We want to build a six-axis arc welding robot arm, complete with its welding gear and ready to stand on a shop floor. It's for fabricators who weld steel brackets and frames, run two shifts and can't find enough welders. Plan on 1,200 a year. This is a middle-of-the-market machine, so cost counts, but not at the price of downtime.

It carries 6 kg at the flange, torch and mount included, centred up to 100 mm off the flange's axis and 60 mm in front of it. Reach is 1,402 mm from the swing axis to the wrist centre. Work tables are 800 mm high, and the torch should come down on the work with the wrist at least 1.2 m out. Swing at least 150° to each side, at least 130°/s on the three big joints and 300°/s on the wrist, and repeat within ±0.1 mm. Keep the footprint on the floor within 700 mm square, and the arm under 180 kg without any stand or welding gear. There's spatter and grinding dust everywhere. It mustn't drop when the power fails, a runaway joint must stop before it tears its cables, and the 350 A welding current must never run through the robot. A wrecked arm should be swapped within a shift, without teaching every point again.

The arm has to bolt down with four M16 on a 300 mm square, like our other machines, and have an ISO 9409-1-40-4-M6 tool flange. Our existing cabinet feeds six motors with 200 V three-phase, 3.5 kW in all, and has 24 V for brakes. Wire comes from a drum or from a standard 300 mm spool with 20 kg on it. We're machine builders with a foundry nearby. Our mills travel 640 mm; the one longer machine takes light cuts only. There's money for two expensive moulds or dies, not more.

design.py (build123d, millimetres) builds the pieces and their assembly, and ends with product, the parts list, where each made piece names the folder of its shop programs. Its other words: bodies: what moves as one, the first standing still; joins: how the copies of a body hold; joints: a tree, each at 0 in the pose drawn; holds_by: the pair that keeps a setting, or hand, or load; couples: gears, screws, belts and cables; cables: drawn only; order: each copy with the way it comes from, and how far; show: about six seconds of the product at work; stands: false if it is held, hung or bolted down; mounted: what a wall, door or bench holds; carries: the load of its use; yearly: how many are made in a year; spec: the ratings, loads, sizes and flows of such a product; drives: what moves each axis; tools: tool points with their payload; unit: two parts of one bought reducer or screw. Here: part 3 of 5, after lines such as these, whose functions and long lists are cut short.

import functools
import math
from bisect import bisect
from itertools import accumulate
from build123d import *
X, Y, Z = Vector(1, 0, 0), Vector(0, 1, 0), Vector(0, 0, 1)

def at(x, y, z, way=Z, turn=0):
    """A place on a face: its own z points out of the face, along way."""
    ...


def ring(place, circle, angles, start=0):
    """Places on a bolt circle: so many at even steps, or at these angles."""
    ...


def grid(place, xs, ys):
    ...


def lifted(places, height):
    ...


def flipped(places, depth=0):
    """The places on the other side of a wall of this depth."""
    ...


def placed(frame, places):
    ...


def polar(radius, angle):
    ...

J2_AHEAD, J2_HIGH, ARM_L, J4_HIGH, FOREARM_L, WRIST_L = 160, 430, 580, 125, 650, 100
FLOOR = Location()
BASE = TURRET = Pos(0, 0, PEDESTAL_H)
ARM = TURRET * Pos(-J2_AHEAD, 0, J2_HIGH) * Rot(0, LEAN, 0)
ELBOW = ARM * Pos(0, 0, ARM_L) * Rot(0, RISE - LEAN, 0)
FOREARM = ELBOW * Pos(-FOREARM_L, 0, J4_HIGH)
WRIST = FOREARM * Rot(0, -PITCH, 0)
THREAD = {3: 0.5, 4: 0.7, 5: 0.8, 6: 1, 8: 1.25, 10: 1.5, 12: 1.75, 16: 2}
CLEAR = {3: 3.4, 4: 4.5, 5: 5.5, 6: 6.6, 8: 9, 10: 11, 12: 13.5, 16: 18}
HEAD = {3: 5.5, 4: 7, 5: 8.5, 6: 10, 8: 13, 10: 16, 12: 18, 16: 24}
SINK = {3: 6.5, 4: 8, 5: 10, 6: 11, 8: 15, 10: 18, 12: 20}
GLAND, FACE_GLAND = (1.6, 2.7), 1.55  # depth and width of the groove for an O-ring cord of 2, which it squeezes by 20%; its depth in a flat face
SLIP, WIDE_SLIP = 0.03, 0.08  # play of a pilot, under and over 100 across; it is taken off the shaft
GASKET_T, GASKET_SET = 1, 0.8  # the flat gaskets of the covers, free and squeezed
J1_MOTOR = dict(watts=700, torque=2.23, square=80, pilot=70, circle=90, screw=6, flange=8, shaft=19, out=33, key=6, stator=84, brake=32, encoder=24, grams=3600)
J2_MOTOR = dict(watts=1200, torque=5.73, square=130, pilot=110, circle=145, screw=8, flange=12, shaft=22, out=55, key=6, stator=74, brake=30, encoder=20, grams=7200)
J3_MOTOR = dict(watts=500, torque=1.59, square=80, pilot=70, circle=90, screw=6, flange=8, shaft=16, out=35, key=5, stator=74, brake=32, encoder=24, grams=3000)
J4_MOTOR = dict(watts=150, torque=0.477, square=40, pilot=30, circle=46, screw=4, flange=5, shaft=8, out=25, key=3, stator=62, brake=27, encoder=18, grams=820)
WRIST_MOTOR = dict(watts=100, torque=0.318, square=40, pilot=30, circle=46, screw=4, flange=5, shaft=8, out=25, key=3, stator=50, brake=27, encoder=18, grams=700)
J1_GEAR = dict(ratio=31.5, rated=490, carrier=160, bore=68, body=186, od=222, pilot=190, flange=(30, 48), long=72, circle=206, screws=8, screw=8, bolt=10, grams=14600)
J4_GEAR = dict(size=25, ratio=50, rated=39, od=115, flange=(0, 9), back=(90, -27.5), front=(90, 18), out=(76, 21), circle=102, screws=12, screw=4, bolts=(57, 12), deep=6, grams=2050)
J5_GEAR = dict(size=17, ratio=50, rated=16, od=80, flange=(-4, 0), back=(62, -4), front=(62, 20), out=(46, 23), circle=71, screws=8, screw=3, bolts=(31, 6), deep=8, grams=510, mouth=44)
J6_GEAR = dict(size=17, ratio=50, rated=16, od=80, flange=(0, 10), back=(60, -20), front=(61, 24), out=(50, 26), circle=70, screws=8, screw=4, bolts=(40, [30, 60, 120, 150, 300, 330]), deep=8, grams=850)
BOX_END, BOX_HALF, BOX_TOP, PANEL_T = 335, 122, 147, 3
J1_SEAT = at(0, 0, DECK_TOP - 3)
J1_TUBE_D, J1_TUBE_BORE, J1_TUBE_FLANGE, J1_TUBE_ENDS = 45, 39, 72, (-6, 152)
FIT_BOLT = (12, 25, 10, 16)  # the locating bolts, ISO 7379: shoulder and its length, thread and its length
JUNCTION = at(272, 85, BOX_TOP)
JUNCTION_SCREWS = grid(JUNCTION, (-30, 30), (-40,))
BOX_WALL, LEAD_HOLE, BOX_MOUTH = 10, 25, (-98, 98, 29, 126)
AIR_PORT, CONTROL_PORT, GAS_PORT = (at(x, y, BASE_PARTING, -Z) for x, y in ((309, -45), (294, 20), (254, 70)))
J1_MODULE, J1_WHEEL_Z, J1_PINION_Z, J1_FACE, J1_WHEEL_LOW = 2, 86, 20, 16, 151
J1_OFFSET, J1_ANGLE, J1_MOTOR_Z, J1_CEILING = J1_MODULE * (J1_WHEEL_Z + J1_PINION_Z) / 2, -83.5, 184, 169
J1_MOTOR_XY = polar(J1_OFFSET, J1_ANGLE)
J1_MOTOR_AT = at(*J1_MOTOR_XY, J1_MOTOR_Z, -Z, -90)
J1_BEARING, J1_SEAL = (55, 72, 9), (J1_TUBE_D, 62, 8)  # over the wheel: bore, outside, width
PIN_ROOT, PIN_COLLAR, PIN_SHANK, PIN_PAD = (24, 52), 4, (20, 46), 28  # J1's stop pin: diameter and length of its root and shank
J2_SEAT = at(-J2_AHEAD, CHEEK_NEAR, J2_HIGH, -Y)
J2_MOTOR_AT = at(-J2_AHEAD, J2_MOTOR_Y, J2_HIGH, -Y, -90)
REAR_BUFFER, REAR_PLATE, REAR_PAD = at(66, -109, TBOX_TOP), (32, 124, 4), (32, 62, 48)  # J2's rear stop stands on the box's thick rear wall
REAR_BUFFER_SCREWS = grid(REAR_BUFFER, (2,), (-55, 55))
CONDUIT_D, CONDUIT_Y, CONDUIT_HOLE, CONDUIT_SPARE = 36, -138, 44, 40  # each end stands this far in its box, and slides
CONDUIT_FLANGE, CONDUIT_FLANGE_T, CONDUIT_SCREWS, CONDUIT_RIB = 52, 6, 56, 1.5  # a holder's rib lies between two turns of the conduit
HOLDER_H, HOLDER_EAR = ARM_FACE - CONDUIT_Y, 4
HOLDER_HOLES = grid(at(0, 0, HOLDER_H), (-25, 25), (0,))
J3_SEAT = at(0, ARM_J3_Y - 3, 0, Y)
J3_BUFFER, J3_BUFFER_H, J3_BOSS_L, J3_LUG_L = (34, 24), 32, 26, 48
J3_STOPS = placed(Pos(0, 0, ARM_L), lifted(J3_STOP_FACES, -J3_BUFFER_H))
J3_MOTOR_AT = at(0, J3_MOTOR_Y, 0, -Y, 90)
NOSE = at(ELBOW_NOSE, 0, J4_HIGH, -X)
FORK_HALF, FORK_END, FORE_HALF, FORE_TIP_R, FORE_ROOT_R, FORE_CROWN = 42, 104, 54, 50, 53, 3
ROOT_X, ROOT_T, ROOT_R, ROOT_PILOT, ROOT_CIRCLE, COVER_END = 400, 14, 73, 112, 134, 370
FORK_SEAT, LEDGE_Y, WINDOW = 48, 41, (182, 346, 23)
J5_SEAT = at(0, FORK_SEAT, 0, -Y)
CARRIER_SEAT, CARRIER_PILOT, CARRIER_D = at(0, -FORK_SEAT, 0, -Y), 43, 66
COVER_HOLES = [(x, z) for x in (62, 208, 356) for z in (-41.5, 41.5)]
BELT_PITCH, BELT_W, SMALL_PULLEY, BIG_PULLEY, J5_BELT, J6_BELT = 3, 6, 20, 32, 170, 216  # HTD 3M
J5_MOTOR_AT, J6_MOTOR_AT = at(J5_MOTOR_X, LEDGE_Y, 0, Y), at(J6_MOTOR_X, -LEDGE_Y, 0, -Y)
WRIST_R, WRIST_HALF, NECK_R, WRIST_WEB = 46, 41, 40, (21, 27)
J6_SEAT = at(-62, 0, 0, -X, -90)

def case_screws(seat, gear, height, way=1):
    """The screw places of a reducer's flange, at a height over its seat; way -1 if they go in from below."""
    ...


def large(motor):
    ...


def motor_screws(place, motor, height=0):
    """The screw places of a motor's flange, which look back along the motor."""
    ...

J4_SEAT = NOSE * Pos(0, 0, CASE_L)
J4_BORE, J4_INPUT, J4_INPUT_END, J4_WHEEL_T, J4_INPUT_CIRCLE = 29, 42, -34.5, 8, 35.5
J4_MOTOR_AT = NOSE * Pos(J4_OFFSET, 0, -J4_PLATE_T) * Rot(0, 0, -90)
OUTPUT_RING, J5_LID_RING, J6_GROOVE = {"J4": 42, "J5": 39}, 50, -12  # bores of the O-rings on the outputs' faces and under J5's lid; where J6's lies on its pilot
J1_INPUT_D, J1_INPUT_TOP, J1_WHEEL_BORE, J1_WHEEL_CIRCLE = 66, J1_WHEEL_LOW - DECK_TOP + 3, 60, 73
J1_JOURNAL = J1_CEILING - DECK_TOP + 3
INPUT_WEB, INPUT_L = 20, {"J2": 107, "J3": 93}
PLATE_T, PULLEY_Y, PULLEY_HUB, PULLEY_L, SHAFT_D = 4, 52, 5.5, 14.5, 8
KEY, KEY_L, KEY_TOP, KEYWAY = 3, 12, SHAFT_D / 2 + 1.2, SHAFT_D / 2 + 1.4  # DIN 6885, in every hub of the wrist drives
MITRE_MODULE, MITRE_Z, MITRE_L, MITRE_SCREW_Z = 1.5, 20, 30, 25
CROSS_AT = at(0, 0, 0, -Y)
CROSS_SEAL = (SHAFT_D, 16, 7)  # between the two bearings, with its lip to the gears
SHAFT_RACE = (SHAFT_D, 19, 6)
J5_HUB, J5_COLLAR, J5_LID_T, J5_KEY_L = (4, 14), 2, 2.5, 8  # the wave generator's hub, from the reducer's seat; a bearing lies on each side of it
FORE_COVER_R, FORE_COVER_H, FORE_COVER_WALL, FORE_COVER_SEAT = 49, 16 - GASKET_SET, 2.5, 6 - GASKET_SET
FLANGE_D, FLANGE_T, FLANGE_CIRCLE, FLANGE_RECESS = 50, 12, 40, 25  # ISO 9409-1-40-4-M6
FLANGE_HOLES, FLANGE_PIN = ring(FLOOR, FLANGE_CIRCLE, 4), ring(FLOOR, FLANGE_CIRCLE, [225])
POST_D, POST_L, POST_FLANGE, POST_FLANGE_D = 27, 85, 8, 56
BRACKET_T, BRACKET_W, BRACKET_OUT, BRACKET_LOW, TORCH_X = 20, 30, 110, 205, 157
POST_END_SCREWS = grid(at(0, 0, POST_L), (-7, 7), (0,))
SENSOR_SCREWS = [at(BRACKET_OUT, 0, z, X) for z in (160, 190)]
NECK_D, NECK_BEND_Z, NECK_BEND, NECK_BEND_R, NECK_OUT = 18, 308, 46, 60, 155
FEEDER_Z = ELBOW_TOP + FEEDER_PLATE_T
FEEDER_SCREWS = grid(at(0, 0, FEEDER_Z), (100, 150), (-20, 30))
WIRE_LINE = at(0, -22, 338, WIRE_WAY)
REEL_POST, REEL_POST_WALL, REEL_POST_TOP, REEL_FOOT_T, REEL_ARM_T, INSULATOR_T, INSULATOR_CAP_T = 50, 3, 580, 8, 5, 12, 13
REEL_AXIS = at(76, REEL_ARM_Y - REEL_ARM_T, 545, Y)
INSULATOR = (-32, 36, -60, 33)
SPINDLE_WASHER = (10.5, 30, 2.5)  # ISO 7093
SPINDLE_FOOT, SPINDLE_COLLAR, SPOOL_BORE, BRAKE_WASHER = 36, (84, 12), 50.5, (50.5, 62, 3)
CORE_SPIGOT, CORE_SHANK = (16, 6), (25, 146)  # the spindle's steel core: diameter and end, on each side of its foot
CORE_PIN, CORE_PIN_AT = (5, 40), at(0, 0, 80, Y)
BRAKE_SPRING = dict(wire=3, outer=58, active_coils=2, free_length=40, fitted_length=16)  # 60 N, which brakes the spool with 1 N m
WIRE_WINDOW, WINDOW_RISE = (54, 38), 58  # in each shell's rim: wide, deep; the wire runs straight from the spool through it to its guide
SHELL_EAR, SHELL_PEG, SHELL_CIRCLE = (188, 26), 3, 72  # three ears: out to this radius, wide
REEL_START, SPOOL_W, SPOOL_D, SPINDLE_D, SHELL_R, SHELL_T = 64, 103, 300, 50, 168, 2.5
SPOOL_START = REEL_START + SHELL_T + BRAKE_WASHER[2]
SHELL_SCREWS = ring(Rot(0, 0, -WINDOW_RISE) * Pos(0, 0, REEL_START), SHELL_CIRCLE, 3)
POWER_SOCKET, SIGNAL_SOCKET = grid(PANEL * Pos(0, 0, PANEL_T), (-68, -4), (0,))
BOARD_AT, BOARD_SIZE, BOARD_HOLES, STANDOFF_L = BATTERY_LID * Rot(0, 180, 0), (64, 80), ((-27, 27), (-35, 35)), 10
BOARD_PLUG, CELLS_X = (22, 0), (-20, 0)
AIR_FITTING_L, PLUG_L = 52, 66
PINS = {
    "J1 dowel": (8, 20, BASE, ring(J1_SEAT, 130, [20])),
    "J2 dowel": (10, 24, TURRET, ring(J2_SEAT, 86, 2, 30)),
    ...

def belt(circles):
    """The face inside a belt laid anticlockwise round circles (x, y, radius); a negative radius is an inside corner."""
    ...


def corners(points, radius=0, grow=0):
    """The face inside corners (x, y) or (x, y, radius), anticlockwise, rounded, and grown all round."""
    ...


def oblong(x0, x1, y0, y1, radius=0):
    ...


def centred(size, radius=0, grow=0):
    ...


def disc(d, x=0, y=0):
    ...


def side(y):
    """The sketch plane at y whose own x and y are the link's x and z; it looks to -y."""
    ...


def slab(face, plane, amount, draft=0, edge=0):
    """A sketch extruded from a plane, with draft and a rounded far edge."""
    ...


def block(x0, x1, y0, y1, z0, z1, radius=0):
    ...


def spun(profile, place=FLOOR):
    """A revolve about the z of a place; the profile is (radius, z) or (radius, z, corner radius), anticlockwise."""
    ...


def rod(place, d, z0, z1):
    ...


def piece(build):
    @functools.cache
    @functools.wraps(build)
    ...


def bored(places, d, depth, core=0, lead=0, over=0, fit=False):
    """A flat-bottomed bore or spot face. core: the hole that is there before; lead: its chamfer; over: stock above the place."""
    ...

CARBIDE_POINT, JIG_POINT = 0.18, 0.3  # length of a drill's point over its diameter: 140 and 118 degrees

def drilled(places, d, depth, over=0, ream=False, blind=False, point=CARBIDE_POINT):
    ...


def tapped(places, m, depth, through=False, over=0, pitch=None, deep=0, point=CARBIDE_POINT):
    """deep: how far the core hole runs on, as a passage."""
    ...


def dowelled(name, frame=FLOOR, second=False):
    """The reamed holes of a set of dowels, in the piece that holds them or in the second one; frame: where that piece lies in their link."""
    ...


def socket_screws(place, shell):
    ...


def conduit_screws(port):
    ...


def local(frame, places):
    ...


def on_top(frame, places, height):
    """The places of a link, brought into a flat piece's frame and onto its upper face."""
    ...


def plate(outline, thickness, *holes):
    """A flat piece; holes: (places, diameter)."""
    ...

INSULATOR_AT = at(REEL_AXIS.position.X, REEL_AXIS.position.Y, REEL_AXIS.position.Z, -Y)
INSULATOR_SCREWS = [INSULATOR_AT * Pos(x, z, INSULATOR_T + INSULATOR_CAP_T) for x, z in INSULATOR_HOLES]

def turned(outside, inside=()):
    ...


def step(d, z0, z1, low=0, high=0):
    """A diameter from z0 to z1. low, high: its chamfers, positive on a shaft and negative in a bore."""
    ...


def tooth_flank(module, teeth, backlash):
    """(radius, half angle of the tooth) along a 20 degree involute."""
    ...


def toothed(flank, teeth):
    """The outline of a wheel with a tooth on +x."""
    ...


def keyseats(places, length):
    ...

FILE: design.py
J5_SHAFT_END = FORK_SEAT - PULLEY_Y - PULLEY_L
J5_KEYS = [at(KEY_TOP - KEY, 0, z, X) for z in (J5_SHAFT_END + 1 + J5_KEY_L / 2, sum(J5_HUB) / 2)]
J5_RACES = (J5_HUB[0] - SHAFT_RACE[2], J5_HUB[1] + J5_COLLAR)
J5_LID_END, J5_LID_FACE = J5_RACES[0] - CROSS_SEAL[2], J5_GEAR["flange"][0] - J5_LID_T


@piece
def make_j5_shaft():
    with BuildPart() as shaft:
        turned(step(SHAFT_D - 0.01, J5_SHAFT_END, J5_HUB[1], 0.3) + step(11, J5_HUB[1], J5_RACES[1]) + step(SHAFT_D - 0.01, J5_RACES[1], J5_RACES[1] + SHAFT_RACE[2], 0, 0.5))
        keyseats(J5_KEYS, J5_KEY_L)
    return shaft.part


@piece
def make_j5_lid():  # it closes the reducer, and holds the bearing and seal next to the belt
    back, nose = J5_GEAR["flange"][0], SHAFT_RACE[1] + 7
    with BuildPart() as lid:
        turned(step(nose, J5_LID_END, J5_LID_FACE, 0.3) + step(J5_GEAR["od"], J5_LID_FACE, back) + step(J5_GEAR["mouth"] - SLIP, back, J5_HUB[0] - 2, 0, 0.5) + step(nose, J5_HUB[0] - 2, J5_HUB[0], 0, 0.3),
               step(CROSS_SEAL[1], J5_LID_END, J5_RACES[0], -0.5) + step(SHAFT_RACE[1], J5_RACES[0], J5_HUB[0], 0, -0.3))
        drilled(case_screws(FLOOR, J5_GEAR, J5_LID_FACE, -1), CLEAR[3], J5_LID_T)
    return lid.part


@piece
def make_tool_flange():
    with BuildPart() as flange:
        turned(step(20 - SLIP, -FLANGE_T - 2, -FLANGE_T, 0.3) + step(FLANGE_D - 0.02, -FLANGE_T, 0, 0.3, 0.5), step(8, -FLANGE_T - 2, 0))
        bored(FLOOR, FLANGE_RECESS, 6, core=8, lead=0.5, fit=True)
        tapped(FLANGE_HOLES, 6, FLANGE_T, through=True)
        drilled(FLANGE_PIN, 6, FLANGE_T, ream=True)
        drilled(ring(FLOOR, *J6_GEAR["bolts"]), CLEAR[4], FLANGE_T)
        bored(ring(FLOOR, *J6_GEAR["bolts"]), 7.5, 5)
    return flange.part


@piece
def make_torch_post():
    with BuildPart() as post:
        turned(step(FLANGE_RECESS - SLIP, -4, 0, 0.5) + step(POST_FLANGE_D, 0, POST_FLANGE, 0.3, 0.5) + step(POST_D, POST_FLANGE, POST_L + 2, 0, 0.5))
        drilled([p * Rot(180, 0, 0) for p in FLANGE_HOLES], CLEAR[6], POST_FLANGE)
        drilled([p * Rot(180, 0, 0) for p in FLANGE_PIN], 6, POST_FLANGE, ream=True)
        tapped(lifted(POST_END_SCREWS, 2), 6, 14)
        dowelled("Torch bracket dowel")
    return post.part


def bracket_outline():
    top, inner = POST_L + BRACKET_T, BRACKET_OUT - BRACKET_T
    return corners([(-17, POST_L, 3), (BRACKET_OUT, POST_L, 34), (BRACKET_OUT, BRACKET_LOW, 3), (inner, BRACKET_LOW, 3), (inner, top, 14), (-17, top, 3)])


@piece
def make_torch_bracket():
    with BuildPart() as bracket:
        add(slab(bracket_outline(), side(BRACKET_W / 2), BRACKET_W))
        bored(at(0, 0, POST_L, -Z), POST_D + 0.1, 2, core=1)
        drilled([p * Rot(180, 0, 0) for p in POST_END_SCREWS], CLEAR[6], BRACKET_T)
        drilled(SENSOR_SCREWS, CLEAR[6], BRACKET_T)
        dowelled("Torch bracket dowel", second=True)
        dowelled("Torch mount dowel")
    return bracket.part


CORE_SHOULDER = REEL_START - SPINDLE_COLLAR[1]


def cross_drilled(d):
    drilled(CORE_PIN_AT * Pos(0, 0, d / 2), CORE_PIN[0], d, ream=True)


@piece
def make_spindle_core():
    """It carries a full spool, 25 N m. Its screw is drawn to 15 kN, and its foot then stays shut on the insulator up to 80 N m."""
    (spigot, short), (shank, end) = CORE_SPIGOT, CORE_SHANK
    with BuildPart() as core:
        turned(step(spigot - SLIP, -short, 0, 0.5) + step(SPINDLE_FOOT, 0, CORE_SHOULDER, 0.3, 0.5) + step(shank - SLIP, CORE_SHOULDER, end, 0, 1))
        tapped(at(0, 0, -short, -Z), 10, 30)
        dowelled("Spindle dowel", REEL_AXIS, True)
        cross_drilled(shank)
    return core.part


@piece
def make_reel_spindle():  # of acetal over its core, so that the live wire reaches no metal
    end, (collar, thick) = REEL_START + 2 * (SHELL_T + SHELL_DEEP) - 0.5, SPINDLE_COLLAR  # the knob seats on its end, and presses the shells' rims together
    with BuildPart() as spindle:
        turned(step(collar, CORE_SHOULDER, REEL_START, 0.5) + step(SPINDLE_D, REEL_START, end, 0, 1))
        drilled(at(0, 0, CORE_SHOULDER, -Z), CORE_SHANK[0], CORE_SHANK[1] - CORE_SHOULDER + 2, ream=True, blind=True, point=JIG_POINT)
        tapped(at(0, 0, end), 10, 24)
        tapped(SHELL_SCREWS, 4, thick, through=True)
        cross_drilled(SPINDLE_D)
    return spindle.part


@piece
def make_brake_spring():
    return make_ring(BRAKE_SPRING["outer"] - 2 * BRAKE_SPRING["wire"], BRAKE_SPRING["outer"], BRAKE_SPRING["fitted_length"])


@piece
def make_stop_pin():
    """Its pad takes a slow run. At full speed its shank bends at 22 kN and takes 200 J in 10 mm, while its root bears on the turret with 125 MPa.
    The root is a slip fit: a tap on the loosened screw drives a bent pin out, and it leaves by the base's hatch."""
    (root, deep), (shank, long) = PIN_ROOT, PIN_SHANK
    with BuildPart() as pin:
        turned(step(root - SLIP, -deep, 0, 1) + step(PIN_PAD, 0, PIN_COLLAR) + step(shank, PIN_COLLAR, PIN_COLLAR + long, 0, 1))
        tapped(at(0, 0, -deep, -Z), 8, 20)
    return pin.part


# ---------------------------------------------------------------- the insulator of the reel

@piece
def make_insulator():
    with BuildPart() as part:
        add(block(*INSULATOR, 0, INSULATOR_T))
        drilled(on_top(INSULATOR_AT, INSULATOR_SCREWS, INSULATOR_T), CLEAR[5], INSULATOR_T)
        drilled(at(0, 0, INSULATOR_T), CLEAR[10], INSULATOR_T)
        drilled(at(0, 0, 0, -Z), CORE_SPIGOT[0], CORE_SPIGOT[1] + 0.5, ream=True, blind=True, point=JIG_POINT)
        dowelled("Spindle dowel", INSULATOR_AT)
    return part.part


@piece
def make_insulator_cap():
    with BuildPart() as part:
        add(block(*INSULATOR, 0, INSULATOR_CAP_T))
        drilled([p * Rot(180, 0, 0) for p in on_top(INSULATOR_AT, INSULATOR_SCREWS, 0)], CLEAR[5], INSULATOR_CAP_T)
        bored(at(0, 0, 0, -Z), SPINDLE_WASHER[1] + 2, 9, core=1)  # room for the spindle's screw
    return part.part


# ---------------------------------------------------------------- forearm cover (die-cast) and reel shell (moulded)

def fore_cover_outline(grow=0):
    r = FORE_COVER_R
    return belt([(0, 0, r + grow), (COVER_END - 14, 14 - r, 14 + grow), (COVER_END - 14, r - 14, 14 + grow)])


def fore_cover_skin():
    with BuildPart() as skin:
        add(slab(fore_cover_outline(), Plane.XY, FORE_COVER_H, 3, 7))
        for x, y in COVER_HOLES:  # scallops for the screws
            add(slab(belt([(x, y + math.copysign(12, y), 4.2), (x, y, 4.2)]), Plane.XY.offset(FORE_COVER_SEAT), FORE_COVER_H, -3), mode=Mode.SUBTRACT)
    return skin.part


def fore_cover_room():
    with BuildPart() as room:
        add(slab(fore_cover_outline(-FORE_COVER_WALL), Plane.XY, FORE_COVER_H - FORE_COVER_WALL, 3, 7 - FORE_COVER_WALL))
        for x, y in COVER_HOLES:
            add(slab(belt([(x, y + math.copysign(12, y), 6.5), (x, y, 6.5)]), Plane.XY, FORE_COVER_H, -3), mode=Mode.SUBTRACT)
    return room.part


@piece
def make_forearm_cover():
    with BuildPart() as cover:
        add(fore_cover_skin())
        add(fore_cover_room(), mode=Mode.SUBTRACT)
        drilled([at(x, y, FORE_COVER_SEAT) for x, y in COVER_HOLES], CLEAR[4], FORE_COVER_SEAT)
    return cover.part


@piece
def make_forearm_gasket():
    half = [(-43, -43, 42), (40, -43), (50, -36), (COVER_END - 10, -36)]
    return plate(fore_cover_outline() - corners([*half, *((p[0], -p[1], *p[2:]) for p in half[::-1])], 6), GASKET_T, ([Pos(x, y) for x, y in COVER_HOLES], CLEAR[4]))


SHELL_DEEP, SHELL_RIM = (SPOOL_W + BRAKE_SPRING["fitted_length"]) / 2 + BRAKE_WASHER[2], 10
SHELL_EARS = ring(FLOOR, 0, 3, 60)


def shell_dome(t=0):
    """The room inside a reel shell, grown by t; z = 0 is the plane where two shells meet."""
    rim = [(SHELL_R + SHELL_RIM, 0), (SHELL_R + SHELL_RIM, t), (SHELL_R + t, t, 2)] if t else [(SHELL_R, 0)]
    return spun([(0, 0), *rim, (SHELL_R - 4 + t, SHELL_DEEP + t, 10 + t), (0, SHELL_DEEP + t)])


def shell_keys(way):
    """Each ear has a peg (way 1) and a hole (-1), which meet the other shell's hole and peg."""
    d, (low, top) = SHELL_PEG + 0.3 * (way < 0), (-5, 0) if way > 0 else (0, SHELL_T)
    return [spun([(0, low), (d / 2 - 0.1 * (way > 0), low), (d / 2, top), (0, top)], ear * Pos(SHELL_EAR[0] - 7, 6 * way, 0)) for ear in SHELL_EARS]


def shell_skin():
    out, wide = SHELL_EAR
    with BuildPart() as skin:
        add(shell_dome(SHELL_T))
        add([ear * block(SHELL_R + 2, out, -wide / 2, wide / 2, 0, SHELL_T, 5) for ear in SHELL_EARS])
    return skin.part


def shell_window():
    half, deep = WIRE_WINDOW[0] / 2, WIRE_WINDOW[1]
    return slab(corners([(-half - 3, 0, 0), (half + 3, 0, 0), (half, deep), (-half, deep)], 8), Plane.YZ.offset(SHELL_R - 20), 80)


@piece
def make_reel_shell():
    floor = at(0, 0, SHELL_DEEP, -Z)
    with BuildPart() as shell:
        add([shell_skin(), *shell_keys(1)])
        add([shell_dome(), shell_window(), *shell_keys(-1)], mode=Mode.SUBTRACT)
        bored(floor, SPINDLE_D + 0.6, SHELL_T + 0.5, core=1, over=1)
        drilled(ring(floor, SHELL_CIRCLE, 3), CLEAR[4], SHELL_T)
    return shell.part


@piece
def make_battery_board():
    return plate(oblong(-BOARD_SIZE[0] / 2, BOARD_SIZE[0] / 2, -BOARD_SIZE[1] / 2, BOARD_SIZE[1] / 2), 1.6, (grid(FLOOR, *BOARD_HOLES), 3.2),
                 ([Pos(x + 6 * way, 23.25 * way) for x in CELLS_X for way in (1, -1)], 2.64))


# ---------------------------------------------------------------- bought pieces

def holes(places, d, depth):
    add([rod(p, d, -depth, 0.5) for p in places], mode=Mode.SUBTRACT)


def dowel_holes(name, frame=FLOOR):
    d, length, _, places = PINS[name]
    return local(frame, flipped(places)), d, length / 2 + 1


def screw_head(place, m):
    """One that belongs to a bought unit."""
    return rod(place, HEAD[m], -1, 0.7 * m) - hexagon(place, 0.8 * m, 0.2 * m, m)


def hexagon(place, flats, z0, z1):
    return slab(corners([polar(flats / math.sqrt(3), 60 * k) for k in range(6)]), Plane(place).offset(z0), z1 - z0)


def female(places, m, depth, pitch=None):
    return [{"male": False, "d": m, "pitch": pitch or THREAD[m], "from": tuple(p.position), "to": tuple((p * Pos(0, 0, -depth)).position)} for p in places]


def male(m, length, pitch=None, start=0):
    return [{"male": True, "d": m, "pitch": pitch or THREAD[m], "from": (0, 0, -start), "to": (0, 0, -length)}]


@functools.cache
def make_screw(standard, m, length):
    key = {3: 2.5, 4: 3, 5: 4, 6: 5, 8: 6, 10: 8, 12: 10, 16: 14}[m]
    shank = [(0, -length), (m / 2 - 0.4, -length), (m / 2, 0.4 - length), (m / 2, 0)]
    with BuildPart() as screw:
        if standard == "ISO4762":
            add(spun([*shank, (HEAD[m] / 2, 0), (HEAD[m] / 2, 0.9 * m), (HEAD[m] / 2 - 0.1 * m, m), (0, m)]))
            add(hexagon(FLOOR, key, 0.45 * m, m), mode=Mode.SUBTRACT)
        elif standard == "ISO7380":
            add(spun([*shank, (0.95 * m, 0), (0.95 * m, 0.1 * m), (0.6 * m, 0.55 * m, 0.6 * m), (0, 0.55 * m)]))
            add(hexagon(FLOOR, 0.62 * m, 0.2 * m, m), mode=Mode.SUBTRACT)
        else:  # ISO4026
            add(spun([*shank, (0, 0)]))
            add(hexagon(FLOOR, m / 2, -0.5 * m, 0), mode=Mode.SUBTRACT)
    return screw.part


@functools.cache
def make_ring(bore, od, width):
    """A washer, or one ring of a bearing."""
    with BuildPart() as part:
        add(spun(step(od, 0, width) + step(bore, 0, width)[::-1]))
    return part.part


def make_race(bore, od, width, inner):
    """A ring of a ball bearing."""
    part, gap = (3 * bore + od) / 4, 0 if inner else 0.1
    race = [*step(part + gap, 0, width / 3 - gap), *step(part + 4 + gap, width / 3 - gap, 2 * width / 3 + gap), *step(part + gap, 2 * width / 3 + gap, width)]
    with BuildPart() as ring_:
        add(spun(race + step(bore, 0, width)[::-1] if inner else step(od, 0, width) + race[::-1]))
    return ring_.part


@functools.cache
def make_o_ring(bore, cord=2):
    with BuildPart() as part:
        Torus((bore + cord) / 2, cord / 2)
    return part.part


@functools.cache
def make_dowel(d, length):  # ISO 2338, m6
    with BuildPart() as dowel:
        add(spun([(0, 0), *step(d, 0, length, d / 10, d / 10), (0, length)]))
    return dowel.part


def make_key(length):  # DIN 6885 A
    with BuildPart() as key:
        with BuildSketch() as outline:
            SlotOverall(length, KEY, rotation=90)
        extrude(outline.sketch, KEY)
    return key.part


def make_locating_bolt():
    d, long, m, thread = FIT_BOLT
    with BuildPart() as bolt:
        add(spun([(0, -long - thread), *step(m, -long - thread, -long, 0.5), *step(d - SLIP, -long, 0, 0.3), *step(18, 0, 9, 0, 1), (0, 9)]))
        add(hexagon(FLOOR, 6, 4, 9), mode=Mode.SUBTRACT)
    return bolt.part


def make_shaft_seal(d, od, width):
    r, big, lip = d / 2, od / 2, min(d / 2 + 2.8, od / 2 - 2.2)
    with BuildPart() as seal:
        add(spun([(r + 1.6, 0), (big, 0), (big, width), (big - 1.8, width), (big - 1.8, 2), (lip, 2), (lip, width - 0.5), (r + 1.5, width - 0.5), (r, width - 2)]))
    return seal.part


def make_grommet(wall, *leads):
    """A rubber bush with a lip on each side of the wall, whose outer face is z = 0. leads: (x, y, diameter); a slit to each lets it in, and isn't drawn"""
    r = LEAD_HOLE / 2
    with BuildPart() as part:
        add(spun([(0, -wall - 3), (r, -wall - 3), (r + 1.5, -wall), (r, -wall), (r, 0), (r + 2, 0), (r + 2, 2), (0, 2)]))
        add([rod(Pos(x, y), d, -wall - 3, 2) for x, y, d in leads], mode=Mode.SUBTRACT)
    return part.part


def make_tube_bush(bore, flange):
    """It rounds the mouth of a cable tube, whose end is z = 0."""
    with BuildPart() as bush:
        add(spun([(bore / 2 - 2, -10), *step(bore + 0.1, -10, 0, 0.5), (flange / 2, 0), (flange / 2, 4, 1), (bore / 2 - 2, 4, 2.5)]))
    return bush.part


def conduit_bore(place, z0, z1):
    """The way of the conduit, with the rib that locks it."""
    middle = (z0 + z1) / 2
    return spun([(0, z0), *step(CONDUIT_D, z0, middle - 1), *step(CONDUIT_D - 2 * CONDUIT_RIB, middle - 1, middle + 1), *step(CONDUIT_D, middle + 1, z1), (0, z1)], place)


def make_conduit_flange():  # the conduit slides and tilts in its bell mouth; its two halves are drawn as one
    half = CONDUIT_FLANGE / 2
    with BuildPart() as flange:
        add(block(-half, half, -half, half, 0, CONDUIT_FLANGE_T, 6))
        add(rod(FLOOR, CONDUIT_HOLE - 1.5, -7, 0))
        add(spun([(0, -7), (CONDUIT_D / 2 + 2.2, -7), (CONDUIT_D / 2, 0, 14), (CONDUIT_D / 2 + 2.2, CONDUIT_FLANGE_T), (0, CONDUIT_FLANGE_T)]), mode=Mode.SUBTRACT)
        holes(lifted(conduit_screws(FLOOR), CONDUIT_FLANGE_T), CLEAR[4], CONDUIT_FLANGE_T)
    return flange.part


COUPLING_ENDS = (-24, 40)


def make_coupling():
    """A socket with its cable clamp, and the plug on it; the plate's face is z = 0."""
    low, top = COUPLING_ENDS
    with BuildPart() as coupling:
        add(spun([(0, low), *step(10.5, low, -6, 1), *step(12, -6, 6), *step(16, 6, 18, 0.5, 0.5), *step(14, 18, top, 0, 2), (0, top)]))
        add(hexagon(FLOOR, 17, 0, 3))
    return coupling.part


def make_wire_guide():
    with BuildPart() as guide:  # a bell mouth toward the spool, and a socket for the wire conduit
        add(hexagon(FLOOR, 22, 0, 8))
        add(spun([(0, -8), *step(16, -8, 0), *step(18, 0, 24, 0, 1), (0, 24)]))
        add(spun([(0, -8), *step(12, -8, 6), (2, 6), (2, 16, 10), (7, 24), (0, 24)]), mode=Mode.SUBTRACT)
    return guide.part


def make_plug(collar):
    """A grease plug M10 x 1: DIN 908 with a collar, DIN 906 without."""
    with BuildPart() as plug:
        add(spun([(0, -8), (5, -8), (5, 0), *([(7, 0), (7, 3), (0, 3)] if collar else [(0, 0)])]))
        add(hexagon(FLOOR, 5, -3, 3), mode=Mode.SUBTRACT)
    return plug.part


def make_buffer(d, high, m, stud):
    with BuildPart() as buffer:
        add(spun([(0, -stud), (m / 2, -stud), (m / 2, 0), (d / 2, 0), (d / 2, high, 3), (0, high)]))
    return buffer.part


def make_buffer_block():
    with BuildPart() as buffer:
        add(slab(centred(J3_BUFFER, 4), Plane.XY, J3_BUFFER_H, 0, 2))
        holes([at(0, 0, 0, -Z)], 8, 11)
    return buffer.part


def make_buffer_plate():
    wide, long, thick = REAR_PLATE
    return plate(oblong(-wide / 2, wide / 2, -long / 2, long / 2, 4), thick, (local(REAR_BUFFER, REAR_BUFFER_SCREWS), CLEAR[6]))


def make_buffer_pad():
    wide, long, high = REAR_PAD
    return slab(oblong(-wide / 2, wide / 2, -long / 2, long / 2, 5), Plane.XY.offset(REAR_PLATE[2]), high, 0, 3)


def make_eye_bolt():  # DIN 580 M10
    with BuildPart() as eye:
        add(spun([(0, -17), (5, -17), (5, 0), (12.5, 0), (12.5, 3), (8, 8), (0, 8)]))
        with Locations(at(0, 0, 23.5, Y)):
            Torus(17.5, 5)
    return eye.part


def make_standoff():
    with BuildPart() as part:
        add(hexagon(FLOOR, 5.5, 0, STANDOFF_L))
        add(rod(FLOOR, 3, -PANEL_T, 0))
        holes([at(0, 0, STANDOFF_L)], 3, 7)
    return part.part


def make_socket(shell):
    half, back, r = shell["flange"] / 2, shell["back"] / 2, shell["thread"] / 2
    with BuildPart() as socket:
        add(block(-half, half, -half, half, 0, 3, 4))
        add(spun([(0, -18), (back, -18), (back, 0), (r, 0), (r, 19), (r - 2.5, 19), (r - 2.5, 8), (0, 8)]))
        add(block(-1.5, 1.5, r - 4, r - 2, 8, 19))  # its key
        holes(socket_screws(at(0, 0, 3), shell), shell["screw"] + 0.7, 3)
    return socket.part


def make_cable_plug():  # MS3106, shell 28, with its cable clamp; the socket's flange lies on z = 0
    with BuildPart() as plug:
        add(spun([(0, 19), (22, 19), (22, 9), *step(50, 9, 29, 0.5, 1), *step(40, 29, PLUG_L - 14, 0, 2), *step(28, PLUG_L - 14, PLUG_L), (0, PLUG_L)]))
    return plug.part


def make_lock_nut():  # ISO 7040 M6
    with BuildPart() as nut:
        add(hexagon(FLOOR, 10, 0, 5.2))
        add(rod(FLOOR, 9.4, 5.2, 7))
        holes([at(0, 0, 7)], 6, 7)
    return nut.part


def make_thin_nut(m, flats, thick):
    with BuildPart() as nut:
        add(hexagon(FLOOR, flats, 0, thick))
        holes([at(0, 0, thick)], m, thick)
    return nut.part


def make_ring_terminal():
    with BuildPart() as terminal:
        add(make_ring(6.4, 12, 0.8))
        add(block(4, 12, -1.7, 1.7, 0, 0.8))
        add(rod(at(0, 0, 2.45, X), 4.9, 11, 21.5))
    return terminal.part


CLIP_NUT = 7


def clip_middle(d):
    """Where the bundle runs through a harness clip, along y; the screw is the origin."""
    return Pos(-d / 2 - 9, 0, d / 2 + 2.8)


def make_harness_clip(d, nut=False):
    with BuildPart() as clip:
        add(spun(oblong_profile(d / 2, d / 2 + 2.8, -7.5, 7.5), clip_middle(d) * Rot(90, 0, 0)))
        add(block(-d / 2 - 9, 7.5, -7.5, 7.5, 0, 2.2, 2))
        if nut:
            add(rod(FLOOR, 11, 0, CLIP_NUT))
        holes([at(0, 0, CLIP_NUT)], 6 if nut else 6.4, CLIP_NUT)
    return clip.part


def make_conduit_holder():
    with BuildPart() as holder:
        add(slab(corners([(-29, 0, 4), (29, 0, 4), (29, HOLDER_H), (-29, HOLDER_H)]), side(10), 20))
        add(conduit_bore(at(0, 0, HOLDER_H, Y), -10, 10), mode=Mode.SUBTRACT)
        holes([at(0, 0, 12)], CLEAR[5], 12)
        holes([at(0, 0, 12)], SINK[5], 9)
        holes(HOLDER_HOLES, 4, 11)
    return holder.part


def make_holder_cap():
    with BuildPart() as cap:
        add(rod(at(0, 0, HOLDER_H, Y), CONDUIT_D + 6, -10, 10))
        add(block(-29, 29, -10, 10, HOLDER_H, HOLDER_H + HOLDER_EAR))
        split(bisect_by=Plane.XY.offset(HOLDER_H))
        add(conduit_bore(at(0, 0, HOLDER_H, Y), -10, 10), mode=Mode.SUBTRACT)
        holes(lifted(HOLDER_HOLES, HOLDER_EAR), CLEAR[4], HOLDER_EAR)
    return cap.part


# Servo motors: the flange's face is z = 0, the shaft points to +z, the plugs lie on the +x side.

def motor_section(motor, z0, z1, flange=False):
    half, relief = motor["square"] / 2, HEAD[motor["screw"]] / 2 + 1.5
    with BuildPart() as part:
        add(block(-half, half, -half, half, z0, z1, (0.25 if large(motor) else 0.12) * half))
        if not flange:  # the corners are relieved for the screws
            add([slab(oblong(-relief, 40, -relief, relief, relief - 0.5), Plane(p).offset(z0), z1 - z0) for p in ring(FLOOR, motor["circle"], 4, 45)], mode=Mode.SUBTRACT)
    return part.part


def motor_ends(motor):
    return list(accumulate(-motor[part] for part in ("stator", "brake", "encoder")))


def make_motor_stator(motor):
    end, core = motor_ends(motor)[0], 0.5 * motor["square"]
    with BuildPart() as stator:
        add(motor_section(motor, -motor["flange"], 0, True))
        add(motor_section(motor, end, -motor["flange"]))
        add(spun([(0, 0), *step(motor["pilot"] - SLIP, 0, 2.5, 0, 0.5), (0, 2.5)]))
        add(spun([(0, end), *step(core + 1, end, -13), *step(motor["shaft"] + 0.1, -13, 3), (0, 3)]), mode=Mode.SUBTRACT)
        holes(motor_screws(FLOOR, motor, motor["flange"]), CLEAR[motor["screw"]], motor["flange"])
        if large(motor):
            face_groove(FLOOR, motor["pilot"] + CORD)
    return stator.part


def oblong_profile(r0, r1, z0, z1):
    return [(r0, z0), (r1, z0), (r1, z1), (r0, z1)]


def face_groove(place, bore):
    """For an O-ring of this bore."""
    add(spun(oblong_profile(bore / 2 - 0.4, bore / 2 + 2.4, -FACE_GLAND, 0), place), mode=Mode.SUBTRACT)


def make_motor_brake(motor):
    top, end, _ = motor_ends(motor)
    with BuildPart() as brake:
        add(motor_section(motor, end, top))
        add(spun([(0, end), *step(motor["shaft"] + 0.1, end, top - 10), *step(0.66 * motor["square"], top - 10, top - 4), *step(motor["shaft"] + 0.1, top - 4, top), (0, top)]), mode=Mode.SUBTRACT)
    return brake.part


def make_motor_encoder(motor):
    _, top, end = motor_ends(motor)
    r = 0.44 * motor["square"]
    with BuildPart() as encoder:
        add(spun([(0, end), (r, end, 3), (r, top), (r - 3, top), (r - 3, end + 5), (0, end + 5)]))
    return encoder.part


def make_motor_rotor(motor):
    (stator, brake, _), d, out, key = motor_ends(motor), motor["shaft"] - 0.01, motor["out"], motor["key"]
    profile = [*step(0.6 * motor["square"], brake - 5, brake - 4), *step(d, brake - 4, stator - 9), *step(0.62 * motor["square"], stator - 9, stator - 5), *step(d, stator - 5, stator + 3),
               *step(0.5 * motor["square"], stator + 3, -14), *step(d, -14, out, 0, 0.5)]  # code disc, brake disc, magnets, shaft
    with BuildPart() as rotor:
        add(spun([(0, brake - 5), *profile, (0, out)]))
        add(block(0, d / 2 + 0.4 * key, 0.01 - key / 2, key / 2 - 0.01, 6, out - 2))
        if large(motor):
            holes([at(0, 0, out)], 6, 18)
    return rotor.part


def motor_plugs(motor):
    """Where the power lead and the encoder lead leave their plugs: (place, diameter of the plug)."""
    (stator, brake, end), half = motor_ends(motor), motor["square"] / 2
    if large(motor):
        return [(at(half + 26, 0, stator + 12, X), 22), (at(half + 20, 0, (brake + end) / 2 + 1, X), 16)]
    return [(at(half + 6, 0, -28, -Z), 11), (at(half + 5, 0, brake + 4), 9)]


def make_motor_plug(motor, lead):
    """A keyed plug on its socket; lead 0: power and brake, 1: encoder."""
    (place, d), foot = motor_plugs(motor)[lead], (0.5, 0.44)[lead] * motor["square"]
    p = place.position
    with BuildPart() as plug:
        if large(motor):
            add(spun([(0, foot - p.X), *step(d - 4, foot - p.X, -16), *step(d, -16, -5, 1, 1), *step(d - 6, -5, 0), (0, 0)], place))
        else:
            add(block(motor["square"] / 2, p.X + d / 2, -d / 2, d / 2, *sorted((p.Z, p.Z - 16 * Plane(place).z_dir.Z)), 1.5))
    return plug.part


# Cycloidal reducers: case with its pin ring and main bearings, carrier with its discs and cranks, input gear.

def make_cycloid_case(gear):
    (f0, f1), r, long = gear["flange"], gear["carrier"] / 2 + 0.5, gear["long"]
    pilot, web = gear["pilot"] - WIDE_SLIP, gear.get("web", 0)
    with BuildPart() as case:
        add(spun([*step(gear["body"], 4, f0, 1), *step(gear["od"], f0, f1, 0.5, 0.5), *step(pilot, f1, f1 + 5), *step(pilot - 2 * GLAND[0], f1 + 5, f1 + 5 + GLAND[1]), *step(pilot, f1 + 5 + GLAND[1], long, 0, 1),
                  *[*step(2 * r, 4, f0), *step(2 * r + 6, f0, f1), *step(2 * r, f1, long - web), *(step(gear["bore"], long - web, long) if web else [])][::-1]]))
        holes(case_screws(FLOOR, gear, f1), CLEAR[gear["screw"]], f1 - f0)
        if web:  # windows over the crank gears, which the grease passes
            holes(ring(at(0, 0, long), 76, 3, 90), 28, web)
    return case.part


def make_cycloid_carrier(gear, bolts, o_ring, dowels):
    (f0, f1), d, long = gear["flange"], gear["carrier"] - WIDE_SLIP, gear["long"] - gear.get("web", 0)
    with BuildPart() as carrier:
        add(spun([*step(d, 0, f0 + 0.1, 0.5), *step(d + 6, f0 + 0.1, f1 - 0.1), *step(d, f1 - 0.1, long - 1), *step(gear["bore"], 0, long - 1)[::-1]]))
        face_groove(at(0, 0, 0, -Z), o_ring)
        holes(bolts, gear["bolt"], 2 * gear["bolt"])
        holes(*dowels)
        if gear is J1_GEAR:  # race of the centre gear
            add(rod(FLOOR, J1_INPUT_D + 8.1, 39.95, 50.05), mode=Mode.SUBTRACT)
    return carrier.part


def make_centre_gear():
    top, end = J1_INPUT_TOP, J1_JOURNAL + J1_BEARING[2]
    with BuildPart() as gear:
        add(spun([*step(J1_INPUT_D, 20, 40), *step(J1_INPUT_D + 8, 40, 50), *step(J1_INPUT_D, 50, top - 11), *step(84, top - 11, top), *step(J1_WHEEL_BORE - SLIP, top, J1_JOURNAL, 0, 0.5),
                  *step(J1_BEARING[0], J1_JOURNAL, end, 0, 0.5), *step(J1_TUBE_D + 3, 20, end)[::-1]]))
        holes(ring(at(0, 0, top), J1_WHEEL_CIRCLE, 6), 5, 11)
    return gear.part


def make_input_gear(motor, gear, length):
    d, key, out, tips = motor["shaft"], motor["key"], motor["out"], gear["bore"] - 2
    hub, shank, teeth = step(tips, 6, out + 4, 0.5), step(tips - 8, out + 4, length - 12), step(tips, length - 12, length, 0, 1)  # grease passes along the shank
    with BuildPart() as part:
        add(spun([(d / 2 + 0.5, 6), *hub, *shank, *teeth, *[*step(CLEAR[6], out, out + INPUT_WEB), *step(SINK[6], out + INPUT_WEB, length)][::-1], (d / 2, out), (d / 2, 6.5)]))
        add(block(0, d / 2 + 0.4 * key + 0.3, -key / 2, key / 2, 6, out), mode=Mode.SUBTRACT)
    return part.part


# Strain wave units: case with circular spline and crossed roller bearing, output with flexspline, input with wave generator.

def wave_sizes(gear):
    """The bore that the input runs in, and where the output begins."""
    return (35 if gear is J4_GEAR else SHAFT_D) + 0.1, gear["out"][1] - 14


def make_wave_case(gear):
    (f0, f1), (back, z0), (front, z1), (bore, low) = gear["flange"], gear["back"], gear["front"], wave_sizes(gear)
    room = step(gear["mouth"], z0, low - 0.1, -0.5) if gear is J5_GEAR else step(bore + 6, z0, z0 + 0.5) + step(bore, z0 + 0.5, 1) + step(gear["out"][0] - 6, 1, low - 0.1)
    with BuildPart() as case:
        add(spun([*(step(back - SLIP, z0, f0, 0.5) if z0 < f0 else []), *step(gear["od"], f0, f1, 0.3, 0.3), *step(front - SLIP, f1, z1, 0, 0.5), *[*room, *step(gear["out"][0] + 0.1, low - 0.1, z1)][::-1]]))
        holes(case_screws(FLOOR, gear, f1), CLEAR[gear["screw"]], f1 - f0)
        if gear is J5_GEAR:
            face_groove(at(0, 0, z0, -Z), J5_LID_RING)
        if gear is J6_GEAR:
            add(spun(oblong_profile(back / 2 - GLAND[0], back, J6_GROOVE, J6_GROOVE + GLAND[1])), mode=Mode.SUBTRACT)
    return case.part


def make_wave_output(gear):
    (d, top), (bore, low), seat = gear["out"], wave_sizes(gear), J5_RACES[1] + SHAFT_RACE[2]
    inside = step(bore, low, top) if gear is J4_GEAR else step(SHAFT_RACE[1], low, seat, -0.3) + step(16, seat, top) if gear is J5_GEAR else [(0, low), (0, top - 3), *step(20, top - 3, top)]
    with BuildPart() as output:
        add(spun([*step(d - SLIP, low, top, 0, 0.3), *inside[::-1]]))
        holes(ring(at(0, 0, top), *gear["bolts"]), 4, gear["deep"])
        if gear is J5_GEAR:
            face_groove(at(0, 0, top), OUTPUT_RING["J5"])
    return output.part


def make_wave_input(gear, end):
    (bore, low), back = wave_sizes(gear), gear["back"][1]
    cam = step(gear["out"][0] - 7, 1.1, low - 0.5)
    with BuildPart() as shaft:
        if gear is J4_GEAR:
            add(spun([*step(J4_INPUT - SLIP, end, back - 0.4, 0.3), *step(bore - 0.1, back - 0.4, 1.1), *cam, *step(bore - 0.1, low - 0.5, gear["out"][1] - 1), *step(J4_BORE, end, gear["out"][1] - 1)[::-1]]))
            holes(ring(at(0, 0, end, -Z), J4_INPUT_CIRCLE, 6), 3, 4.5)
        else:
            collar = J6_SEAT.position.X + MITRE_L
            add(spun([(0, end), *step(SHAFT_D - 0.01, end, collar, 0.5), *step(12, collar, back - 0.3), *step(SHAFT_D, back - 0.3, 1.1), *cam, (0, low - 0.5)]))
            add(block(0, KEY_TOP, 0.01 - KEY / 2, KEY / 2 - 0.01, collar - 3 - KEY_L, collar - 3))
    return shaft.part


def make_wave_generator():
    (z0, z1), low = J5_HUB, wave_sizes(J5_GEAR)[1]
    with BuildPart() as cam:
        add(spun([*step(10, z0, z0 + 0.5), *step(J5_GEAR["out"][0] - 7, z0 + 0.5, low - 0.5), *step(16, low - 0.5, z1 - 0.5), *step(10, z1 - 0.5, z1), *step(SHAFT_D, z0, z1)[::-1]]))
        keyway(z1)
    return cam.part



BELT_LAND, BELT_TOOTH, BELT_BACK = 0.38, 1.15, 0.8
# Keys carry the torque; a set screw beside each keeps the hub in its place. The big pulley has no hub, and its screw lies between its teeth.
PULLEY_SCREW = {SMALL_PULLEY: at(0, SHAFT_D / 2 + 4, 3, Y), BIG_PULLEY: at(0, SHAFT_D / 2 + 8, 10, Y)}
MITRE_SCREW = at(0, SHAFT_D / 2 + 6, MITRE_SCREW_Z, Y)


def keyway(length):
    add(block(0, KEYWAY, -KEY / 2, KEY / 2, 0, length), mode=Mode.SUBTRACT)


def pitch_r(teeth):
    return teeth * BELT_PITCH / (2 * math.pi)

@functools.cache
def make_pulley(teeth):
    r, z0, z1 = pitch_r(teeth) - BELT_LAND - 0.02, PULLEY_HUB + 1, PULLEY_L - 1
    hub = step(11, 0, 0.5) + step(16, 0.5, PULLEY_HUB) if teeth == SMALL_PULLEY else []
    with BuildPart() as pulley:
        add(spun([*hub, *step(2 * r + 4, PULLEY_HUB, z0), *step(2 * r, z0, z1), *step(2 * r + 4, z1, PULLEY_L), *step(SHAFT_D, 0 if hub else PULLEY_HUB, PULLEY_L)[::-1]]))
        with BuildSketch(Plane.XY.offset(z0)) as grooves:
            with PolarLocations(r - 0.35, teeth):
                Circle(1)
        extrude(grooves.sketch, z1 - z0, mode=Mode.SUBTRACT)
        add(rod(PULLEY_SCREW[teeth], 3, 3 - PULLEY_SCREW[teeth].position.Y, 4), mode=Mode.SUBTRACT)
        keyway(PULLEY_L)
    return pulley.part


def make_belt(teeth, first, second, apart):
    """Round a pulley of first teeth at the origin and one of second teeth at x = apart."""
    r1, r2 = pitch_r(first), pitch_r(second)
    a = math.asin((r1 - r2) / apart)
    arc, run = r1 * (math.pi / 2 + a), apart * math.cos(a)

    def spot(s, h):  # s along the upper half from the far side of the first pulley, h outside the pitch line
        if s < arc:
            return -(r1 + h) * math.cos(s / r1), (r1 + h) * math.sin(s / r1)
        if s < arc + run:
            return (r1 + h) * math.sin(a) + (s - arc) * math.cos(a), (r1 + h) * math.cos(a) - (s - arc) * math.sin(a)
        turn = math.pi / 2 - a - (s - arc - run) / r2
        return apart + (r2 + h) * math.cos(turn), (r2 + h) * math.sin(turn)
    deep = -BELT_LAND - BELT_TOOTH
    half = [spot(k * BELT_PITCH + u, h) for k in range(teeth // 2) for u, h in ((0.4, deep), (0.95, -BELT_LAND), (BELT_PITCH - 0.95, -BELT_LAND), (BELT_PITCH - 0.4, deep))]
    with BuildPart() as part:
        outline = Face(belt([(0, 0, r1 + BELT_BACK), (apart, 0, r2 + BELT_BACK)]).outer_wire(), [Wire.make_polygon(half + [(x, -y) for x, y in half[::-1]])])
        extrude(outline, BELT_W / 2, dir=Z, both=True)
    return part.part


@functools.cache
def make_mitre_gear():
    """The apex of its cone is the origin, its hub ends at z = MITRE_L."""
    r, s = MITRE_MODULE * MITRE_Z / 2, math.sqrt(0.5)
    cone = lambda out, f=1: (f * (r + out * s), f * (r - out * s))  # a point on the back cone, out from the pitch cone
    flank = [(r * cone(big - r / s)[0] / cone(big - r / s)[1], half / s) for big, half in tooth_flank(MITRE_MODULE, MITRE_Z / s, 0.12)]
    toe = 0.7
    with BuildPart() as gear:
        loft([Plane.XY.offset(z) * toothed([(radius * z / r, half) for radius, half in flank], MITRE_Z) for z in (8, 18)], ruled=True)
        add(spun([(0, cone(-3, toe)[1]), cone(-3, toe), cone(3, toe), cone(3), cone(-3), (0, cone(-3)[1])]), mode=Mode.INTERSECT)
        add(rod(FLOOR, 22, 15, MITRE_L))
        holes([at(0, 0, MITRE_L)], SHAFT_D, MITRE_L)
        holes([MITRE_SCREW * Pos(0, 0, 2)], 4, 9)
        keyway(MITRE_L)
    return gear.part



def make_shock_sensor():
    with BuildPart() as sensor:
        add(spun([(0, 92), *step(30, 92, 108, 2), *step(58, 108, 200, 6), (20, 214), (0, 214)], Pos(TORCH_X, 0, 0)))
    return sensor.part


def make_sensor_mount():
    with BuildPart() as mount:
        add(spun(step(72, 140, 186, 2, 2) + step(58, 140, 186)[::-1], Pos(TORCH_X, 0, 0)))
        add(block(BRACKET_OUT, TORCH_X - 30, -15, 15, 148, 184, 2))
        add(block(BRACKET_OUT, TORCH_X - 30, -15, 15, 184, 200, 2))
        add(block(TORCH_X + 30, TORCH_X + 46, -9, 9, 144, 182, 3))
        holes([p * Rot(180, 0, 0) for p in SENSOR_SCREWS], 6, 13)
        holes(*dowel_holes("Torch mount dowel"))
        add([screw_head(at(TORCH_X + 40, -9, z, -Y), 5) for z in (153, 173)])  # of its clamp
    return mount.part


NECK_END = at(TORCH_X - NECK_BEND_R, 0, NECK_BEND_Z) * Rot(0, -NECK_BEND, 0) * Pos(NECK_BEND_R, 0, 0)


def make_torch_neck():
    with BuildPart() as neck:
        add(spun([(0, 214), *step(34, 214, 236, 0, 2), *step(25, 236, 290, 0, 3), *step(NECK_D, 290, NECK_BEND_Z), (0, NECK_BEND_Z)], Pos(TORCH_X, 0, 0)))
        revolve(Plane(at(TORCH_X, 0, NECK_BEND_Z)) * disc(NECK_D), Axis((TORCH_X - NECK_BEND_R, 0, NECK_BEND_Z), -Y), NECK_BEND)
        add(rod(NECK_END, NECK_D, 0, 70))
    return neck.part


def make_torch_nozzle():
    with BuildPart() as nozzle:  # gas nozzle round the contact tip
        add(spun([(0, 70), (11.5, 70), (11.5, NECK_OUT - 22), (9, NECK_OUT), (7.5, NECK_OUT), (9.5, NECK_OUT - 24), (9.5, 105), (3.5, 105), (3, NECK_OUT - 2), (0, NECK_OUT - 2)], NECK_END))
    return nozzle.part


FEEDER_MOTOR = at(84, 34, 340, Vector(math.cos(math.radians(56)), 0, math.sin(math.radians(56))))


def make_feeder_base():
    with BuildPart() as base:  # it insulates the feeder from the arm
        add(block(66, 166, -34, 44, FEEDER_Z, FEEDER_Z + 24, 6))
        holes([p * Rot(180, 0, 0) for p in FEEDER_SCREWS], 6, 14)
    return base.part


def make_feeder_frame():
    low = FEEDER_Z + 24
    with BuildPart() as frame:
        add(slab(corners([(62, low), (152, low), (160, 300), (84, 352), (82, 402), (16, 410), (0, 352), (-4, 284)], 8), side(0), 40, 0, 3))
        add(slab(corners([(70, low), (150, low), (150, 296), (196, 300), (200, 336), (150, 344), (112, 318), (50, 362), (40, 330)], 8), side(0), -66, 0, 4))  # worm gear, inlet and gas valve
        add(rod(FEEDER_MOTOR, 70, -10, 14))
        add(rod(FEEDER_MOTOR, 72, 14, 140), mode=Mode.SUBTRACT)
    return frame.part


def make_feeder_lid():
    with BuildPart() as lid:  # over the rolls
        add(slab(corners([(36, 274), (70, 256), (124, 256), (144, 274), (140, 302), (66, 340), (38, 332), (28, 306)], 6), side(-40), 12, 6, 3))
        add(slab(corners([(50, 282), (74, 269), (120, 269), (128, 294), (66, 326), (46, 316)], 6), side(-50), 3), mode=Mode.SUBTRACT)  # its window
        add([screw_head(at(x, -52, z, -Y), 3) for x, z in ((82, 263.5), (104, 263.5), (130, 273))])  # of its hinge
    return lid.part


def make_feeder_cap():
    with BuildPart() as cap:  # over the pressure arm
        add(slab(corners([(14, 356), (66, 350), (76, 394), (22, 402)], 8), side(-40), 12, 6, 3))
        add([screw_head(at(x, -52, z, -Y), 3) for x, z in ((30, 390), (58, 362))])
    return cap.part


def make_feeder_motor():
    with BuildPart() as motor:
        add(spun([(0, 14), *step(68, 14, 90), *step(66, 90, 92), *step(68, 92, 104), *step(60, 104, 134, 0, 8), (0, 134)], FEEDER_MOTOR))
        add([rod(FEEDER_MOTOR * at(0, 0, 78, way), 14, 30, 37) for way in (Y, -Y)])  # caps of the brushes
    return motor.part


def make_feeder_knob():
    with BuildPart() as knob:  # it sets the pressure of the rolls
        add(spun([(0, 0), *step(10, 0, 8), *step(24, 8, 30, 2, 3), (0, 30)], at(46, -20, 406.4, Vector(8, 0, 66).normalized())))
    return knob.part


def make_feeder_terminal():
    with BuildPart() as terminal:  # the guard over the weld current's terminal, under the outlet
        add(slab(corners([(-86, 284), (-44, 272), (-4, 284, 0), (-2, 318, 0), (-70, 324)], 8), side(-4), 32))
    return terminal.part


def make_feeder_outlet():
    with BuildPart() as outlet:
        add(rod(WIRE_LINE, 26, 2, 66))
        add(hexagon(WIRE_LINE, 36, 14, 40))
    return outlet.part


BOOT_END = 200


def make_cable_boot():
    with BuildPart() as boot:
        add(spun([(0, 66), (23, 66, 4), (23, 130), (19, BOOT_END, 4), (0, BOOT_END)], WIRE_LINE))
    return boot.part


def make_spool():
    with BuildPart() as spool:  # D300 spool, EN ISO 544
        add(spun([(SPOOL_BORE / 2, 0), (SPOOL_D / 2, 0), (SPOOL_D / 2, 5), (104, 5), (104, SPOOL_W - 5), (SPOOL_D / 2, SPOOL_W - 5), (SPOOL_D / 2, SPOOL_W), (SPOOL_BORE / 2, SPOOL_W)]))
    return spool.part


def make_reel_knob():
    with BuildPart() as knob:
        add(spun([(0, -20), (5, -20), (5, 0), (45, 0), (45, 6), (14, 9), (14, 16), (28, 20, 3), (28, 32, 5), (0, 32)]))
    return knob.part


def make_junction_box():
    with BuildPart() as box:
        add(block(-46, 46, -30, 90, 0, 98, 5))
        add(block(-42, 42, -48, -28, 0, 3, 4))
        add(block(-43, 43, -27, 87, 3, 95, 3), mode=Mode.SUBTRACT)
        add([screw_head(at(x, -30, z, -Y), 4) for x in (-36, 36) for z in (14, 90)])  # of its lid
        holes([at(0, 0, 3)], LEAD_HOLE + 5, 3)
        holes(lifted(local(JUNCTION, JUNCTION_SCREWS), 3), CLEAR[5], 3)
    return box.part


FILTER_AT = Pos(80, 64, 0)


def make_valve_block():
    with BuildPart() as valves:
        add(block(46, 102, 30, 88, 36, 52, 3))
        add([block(46, 98, y, y + 16, 52, 94, 2) for y in (32, 51, 70)])
    return valves.part


def make_filter_cap():
    with BuildPart() as cap:
        add(spun([(0, 10), *step(52, 10, 36, 1, 3), (0, 36)], FILTER_AT))
    return cap.part


def make_filter_bowl():
    with BuildPart() as bowl:
        add(spun([(0, -124), (25, -124, 6), (25, 10), (22, 10), (22, -120, 4), (0, -120)], FILTER_AT))
    return bowl.part


def make_gas_elbow():
    with BuildPart() as elbow:  # a bulkhead, with a tube on each side
        add(rod(FLOOR, 10, -10, 0))
        add(rod(FLOOR, 8, -18, -10))
        add(hexagon(FLOOR, 17, 0, 18))
        add(spun([(0, 0), *step(12, 0, 22), *step(8, 22, 30), (0, 30)], at(0, 0, 10, -Y)))
    return elbow.part


def make_air_fitting():
    with BuildPart() as fitting:
        add(spun([(0, -16), *step(11, -16, -10), *step(16, -10, 0), *step(20, 0, AIR_FITTING_L - 10, 0, 2), *step(14, AIR_FITTING_L - 10, AIR_FITTING_L), (0, AIR_FITTING_L)]))
    return fitting.part


# ---------------------------------------------------------------- where the drives lie

ARM_TOP = ARM * Pos(0, 0, ARM_L)
J1_AT, J2_AT, J3_AT, J4_AT, J5_AT, J6_AT = BASE * J1_SEAT, TURRET * J2_SEAT, ARM_TOP * J3_SEAT, ELBOW * J4_SEAT, FOREARM * J5_SEAT, WRIST * J6_SEAT
J2_CASE_AT, J3_CASE_AT, J5_OUT_AT, ROLL_AT = ARM * Pos(J2_AHEAD, 0, -J2_HIGH) * J2_SEAT, ELBOW * J3_SEAT, WRIST * J5_SEAT, ELBOW * NOSE
MOTORS = {"J1": (J1_MOTOR, TURRET * J1_MOTOR_AT), "J2": (J2_MOTOR, TURRET * J2_MOTOR_AT), "J3": (J3_MOTOR, ELBOW * J3_MOTOR_AT),
          "J4": (J4_MOTOR, ELBOW * J4_MOTOR_AT), "J5": (WRIST_MOTOR, FOREARM * J5_MOTOR_AT), "J6": (WRIST_MOTOR, FOREARM * J6_MOTOR_AT)}
J1_MOTOR_ON, J2_MOTOR_ON, J3_MOTOR_ON, J4_MOTOR_ON, *WRIST_MOTORS_ON = (place for _, place in MOTORS.values())
J1_INPUT_AT, J4_INPUT_AT = J1_AT * Rot(0, 0, J1_ANGLE), J4_AT * Pos(0, 0, J4_INPUT_END)
J1_WHEEL_AT = J1_INPUT_AT * Pos(0, 0, J1_INPUT_TOP)
J1_ROTOR_AT = TURRET * at(*J1_MOTOR_XY, J1_MOTOR_Z, -Z, 180 / J1_PINION_Z - J1_ANGLE)  # each pinion turns a gap to a tooth of its wheel
J4_ROTOR_AT = J4_MOTOR_ON * Rot(0, 0, 90)
CROSS_ON, CARRIER_ON, MITRE_TURN = FOREARM * CROSS_AT, FOREARM * CARRIER_SEAT, 3
J6_INPUT_AT = J6_AT * Rot(0, 0, MITRE_TURN)
MITRES = [CROSS_ON, J6_INPUT_AT * Pos(0, 0, J6_SEAT.position.X)]
SMALL_PULLEYS = [*lifted(WRIST_MOTORS_ON, PULLEY_Y - LEDGE_Y), CROSS_ON * Pos(0, 0, PULLEY_Y)]
BIG_PULLEY_AT = FOREARM * at(0, PULLEY_Y, 0, Y)
CROSS_BEARINGS = [CROSS_ON * Pos(0, 0, z) for z in (MITRE_L + 1, PULLEY_Y - 6)]
J5_BEARINGS = [J5_AT * Pos(0, 0, z) for z in J5_RACES]
WRIST_BEARING = WRIST * at(0, -WRIST_HALF, 0, Y)
FORE_COVERS = [FOREARM * at(0, way.Y * (FORE_HALF + GASKET_SET), 0, way) for way in (Y, -Y)]
REEL_AT = TURRET * REEL_AXIS
SHELLS_AT = REEL_AT * Pos(0, 0, REEL_START + SHELL_T + SHELL_DEEP) * Rot(0, 0, -WINDOW_RISE)
BRAKE_WASHERS = [REEL_AT * Pos(0, 0, z) for z in (SPOOL_START - BRAKE_WASHER[2], SPOOL_START + SPOOL_W)]
STOPS, ALL_SOCKETS = placed(ARM, J3_STOPS), placed(BASE, [POWER_SOCKET, SIGNAL_SOCKET, CONTROL_PORT])
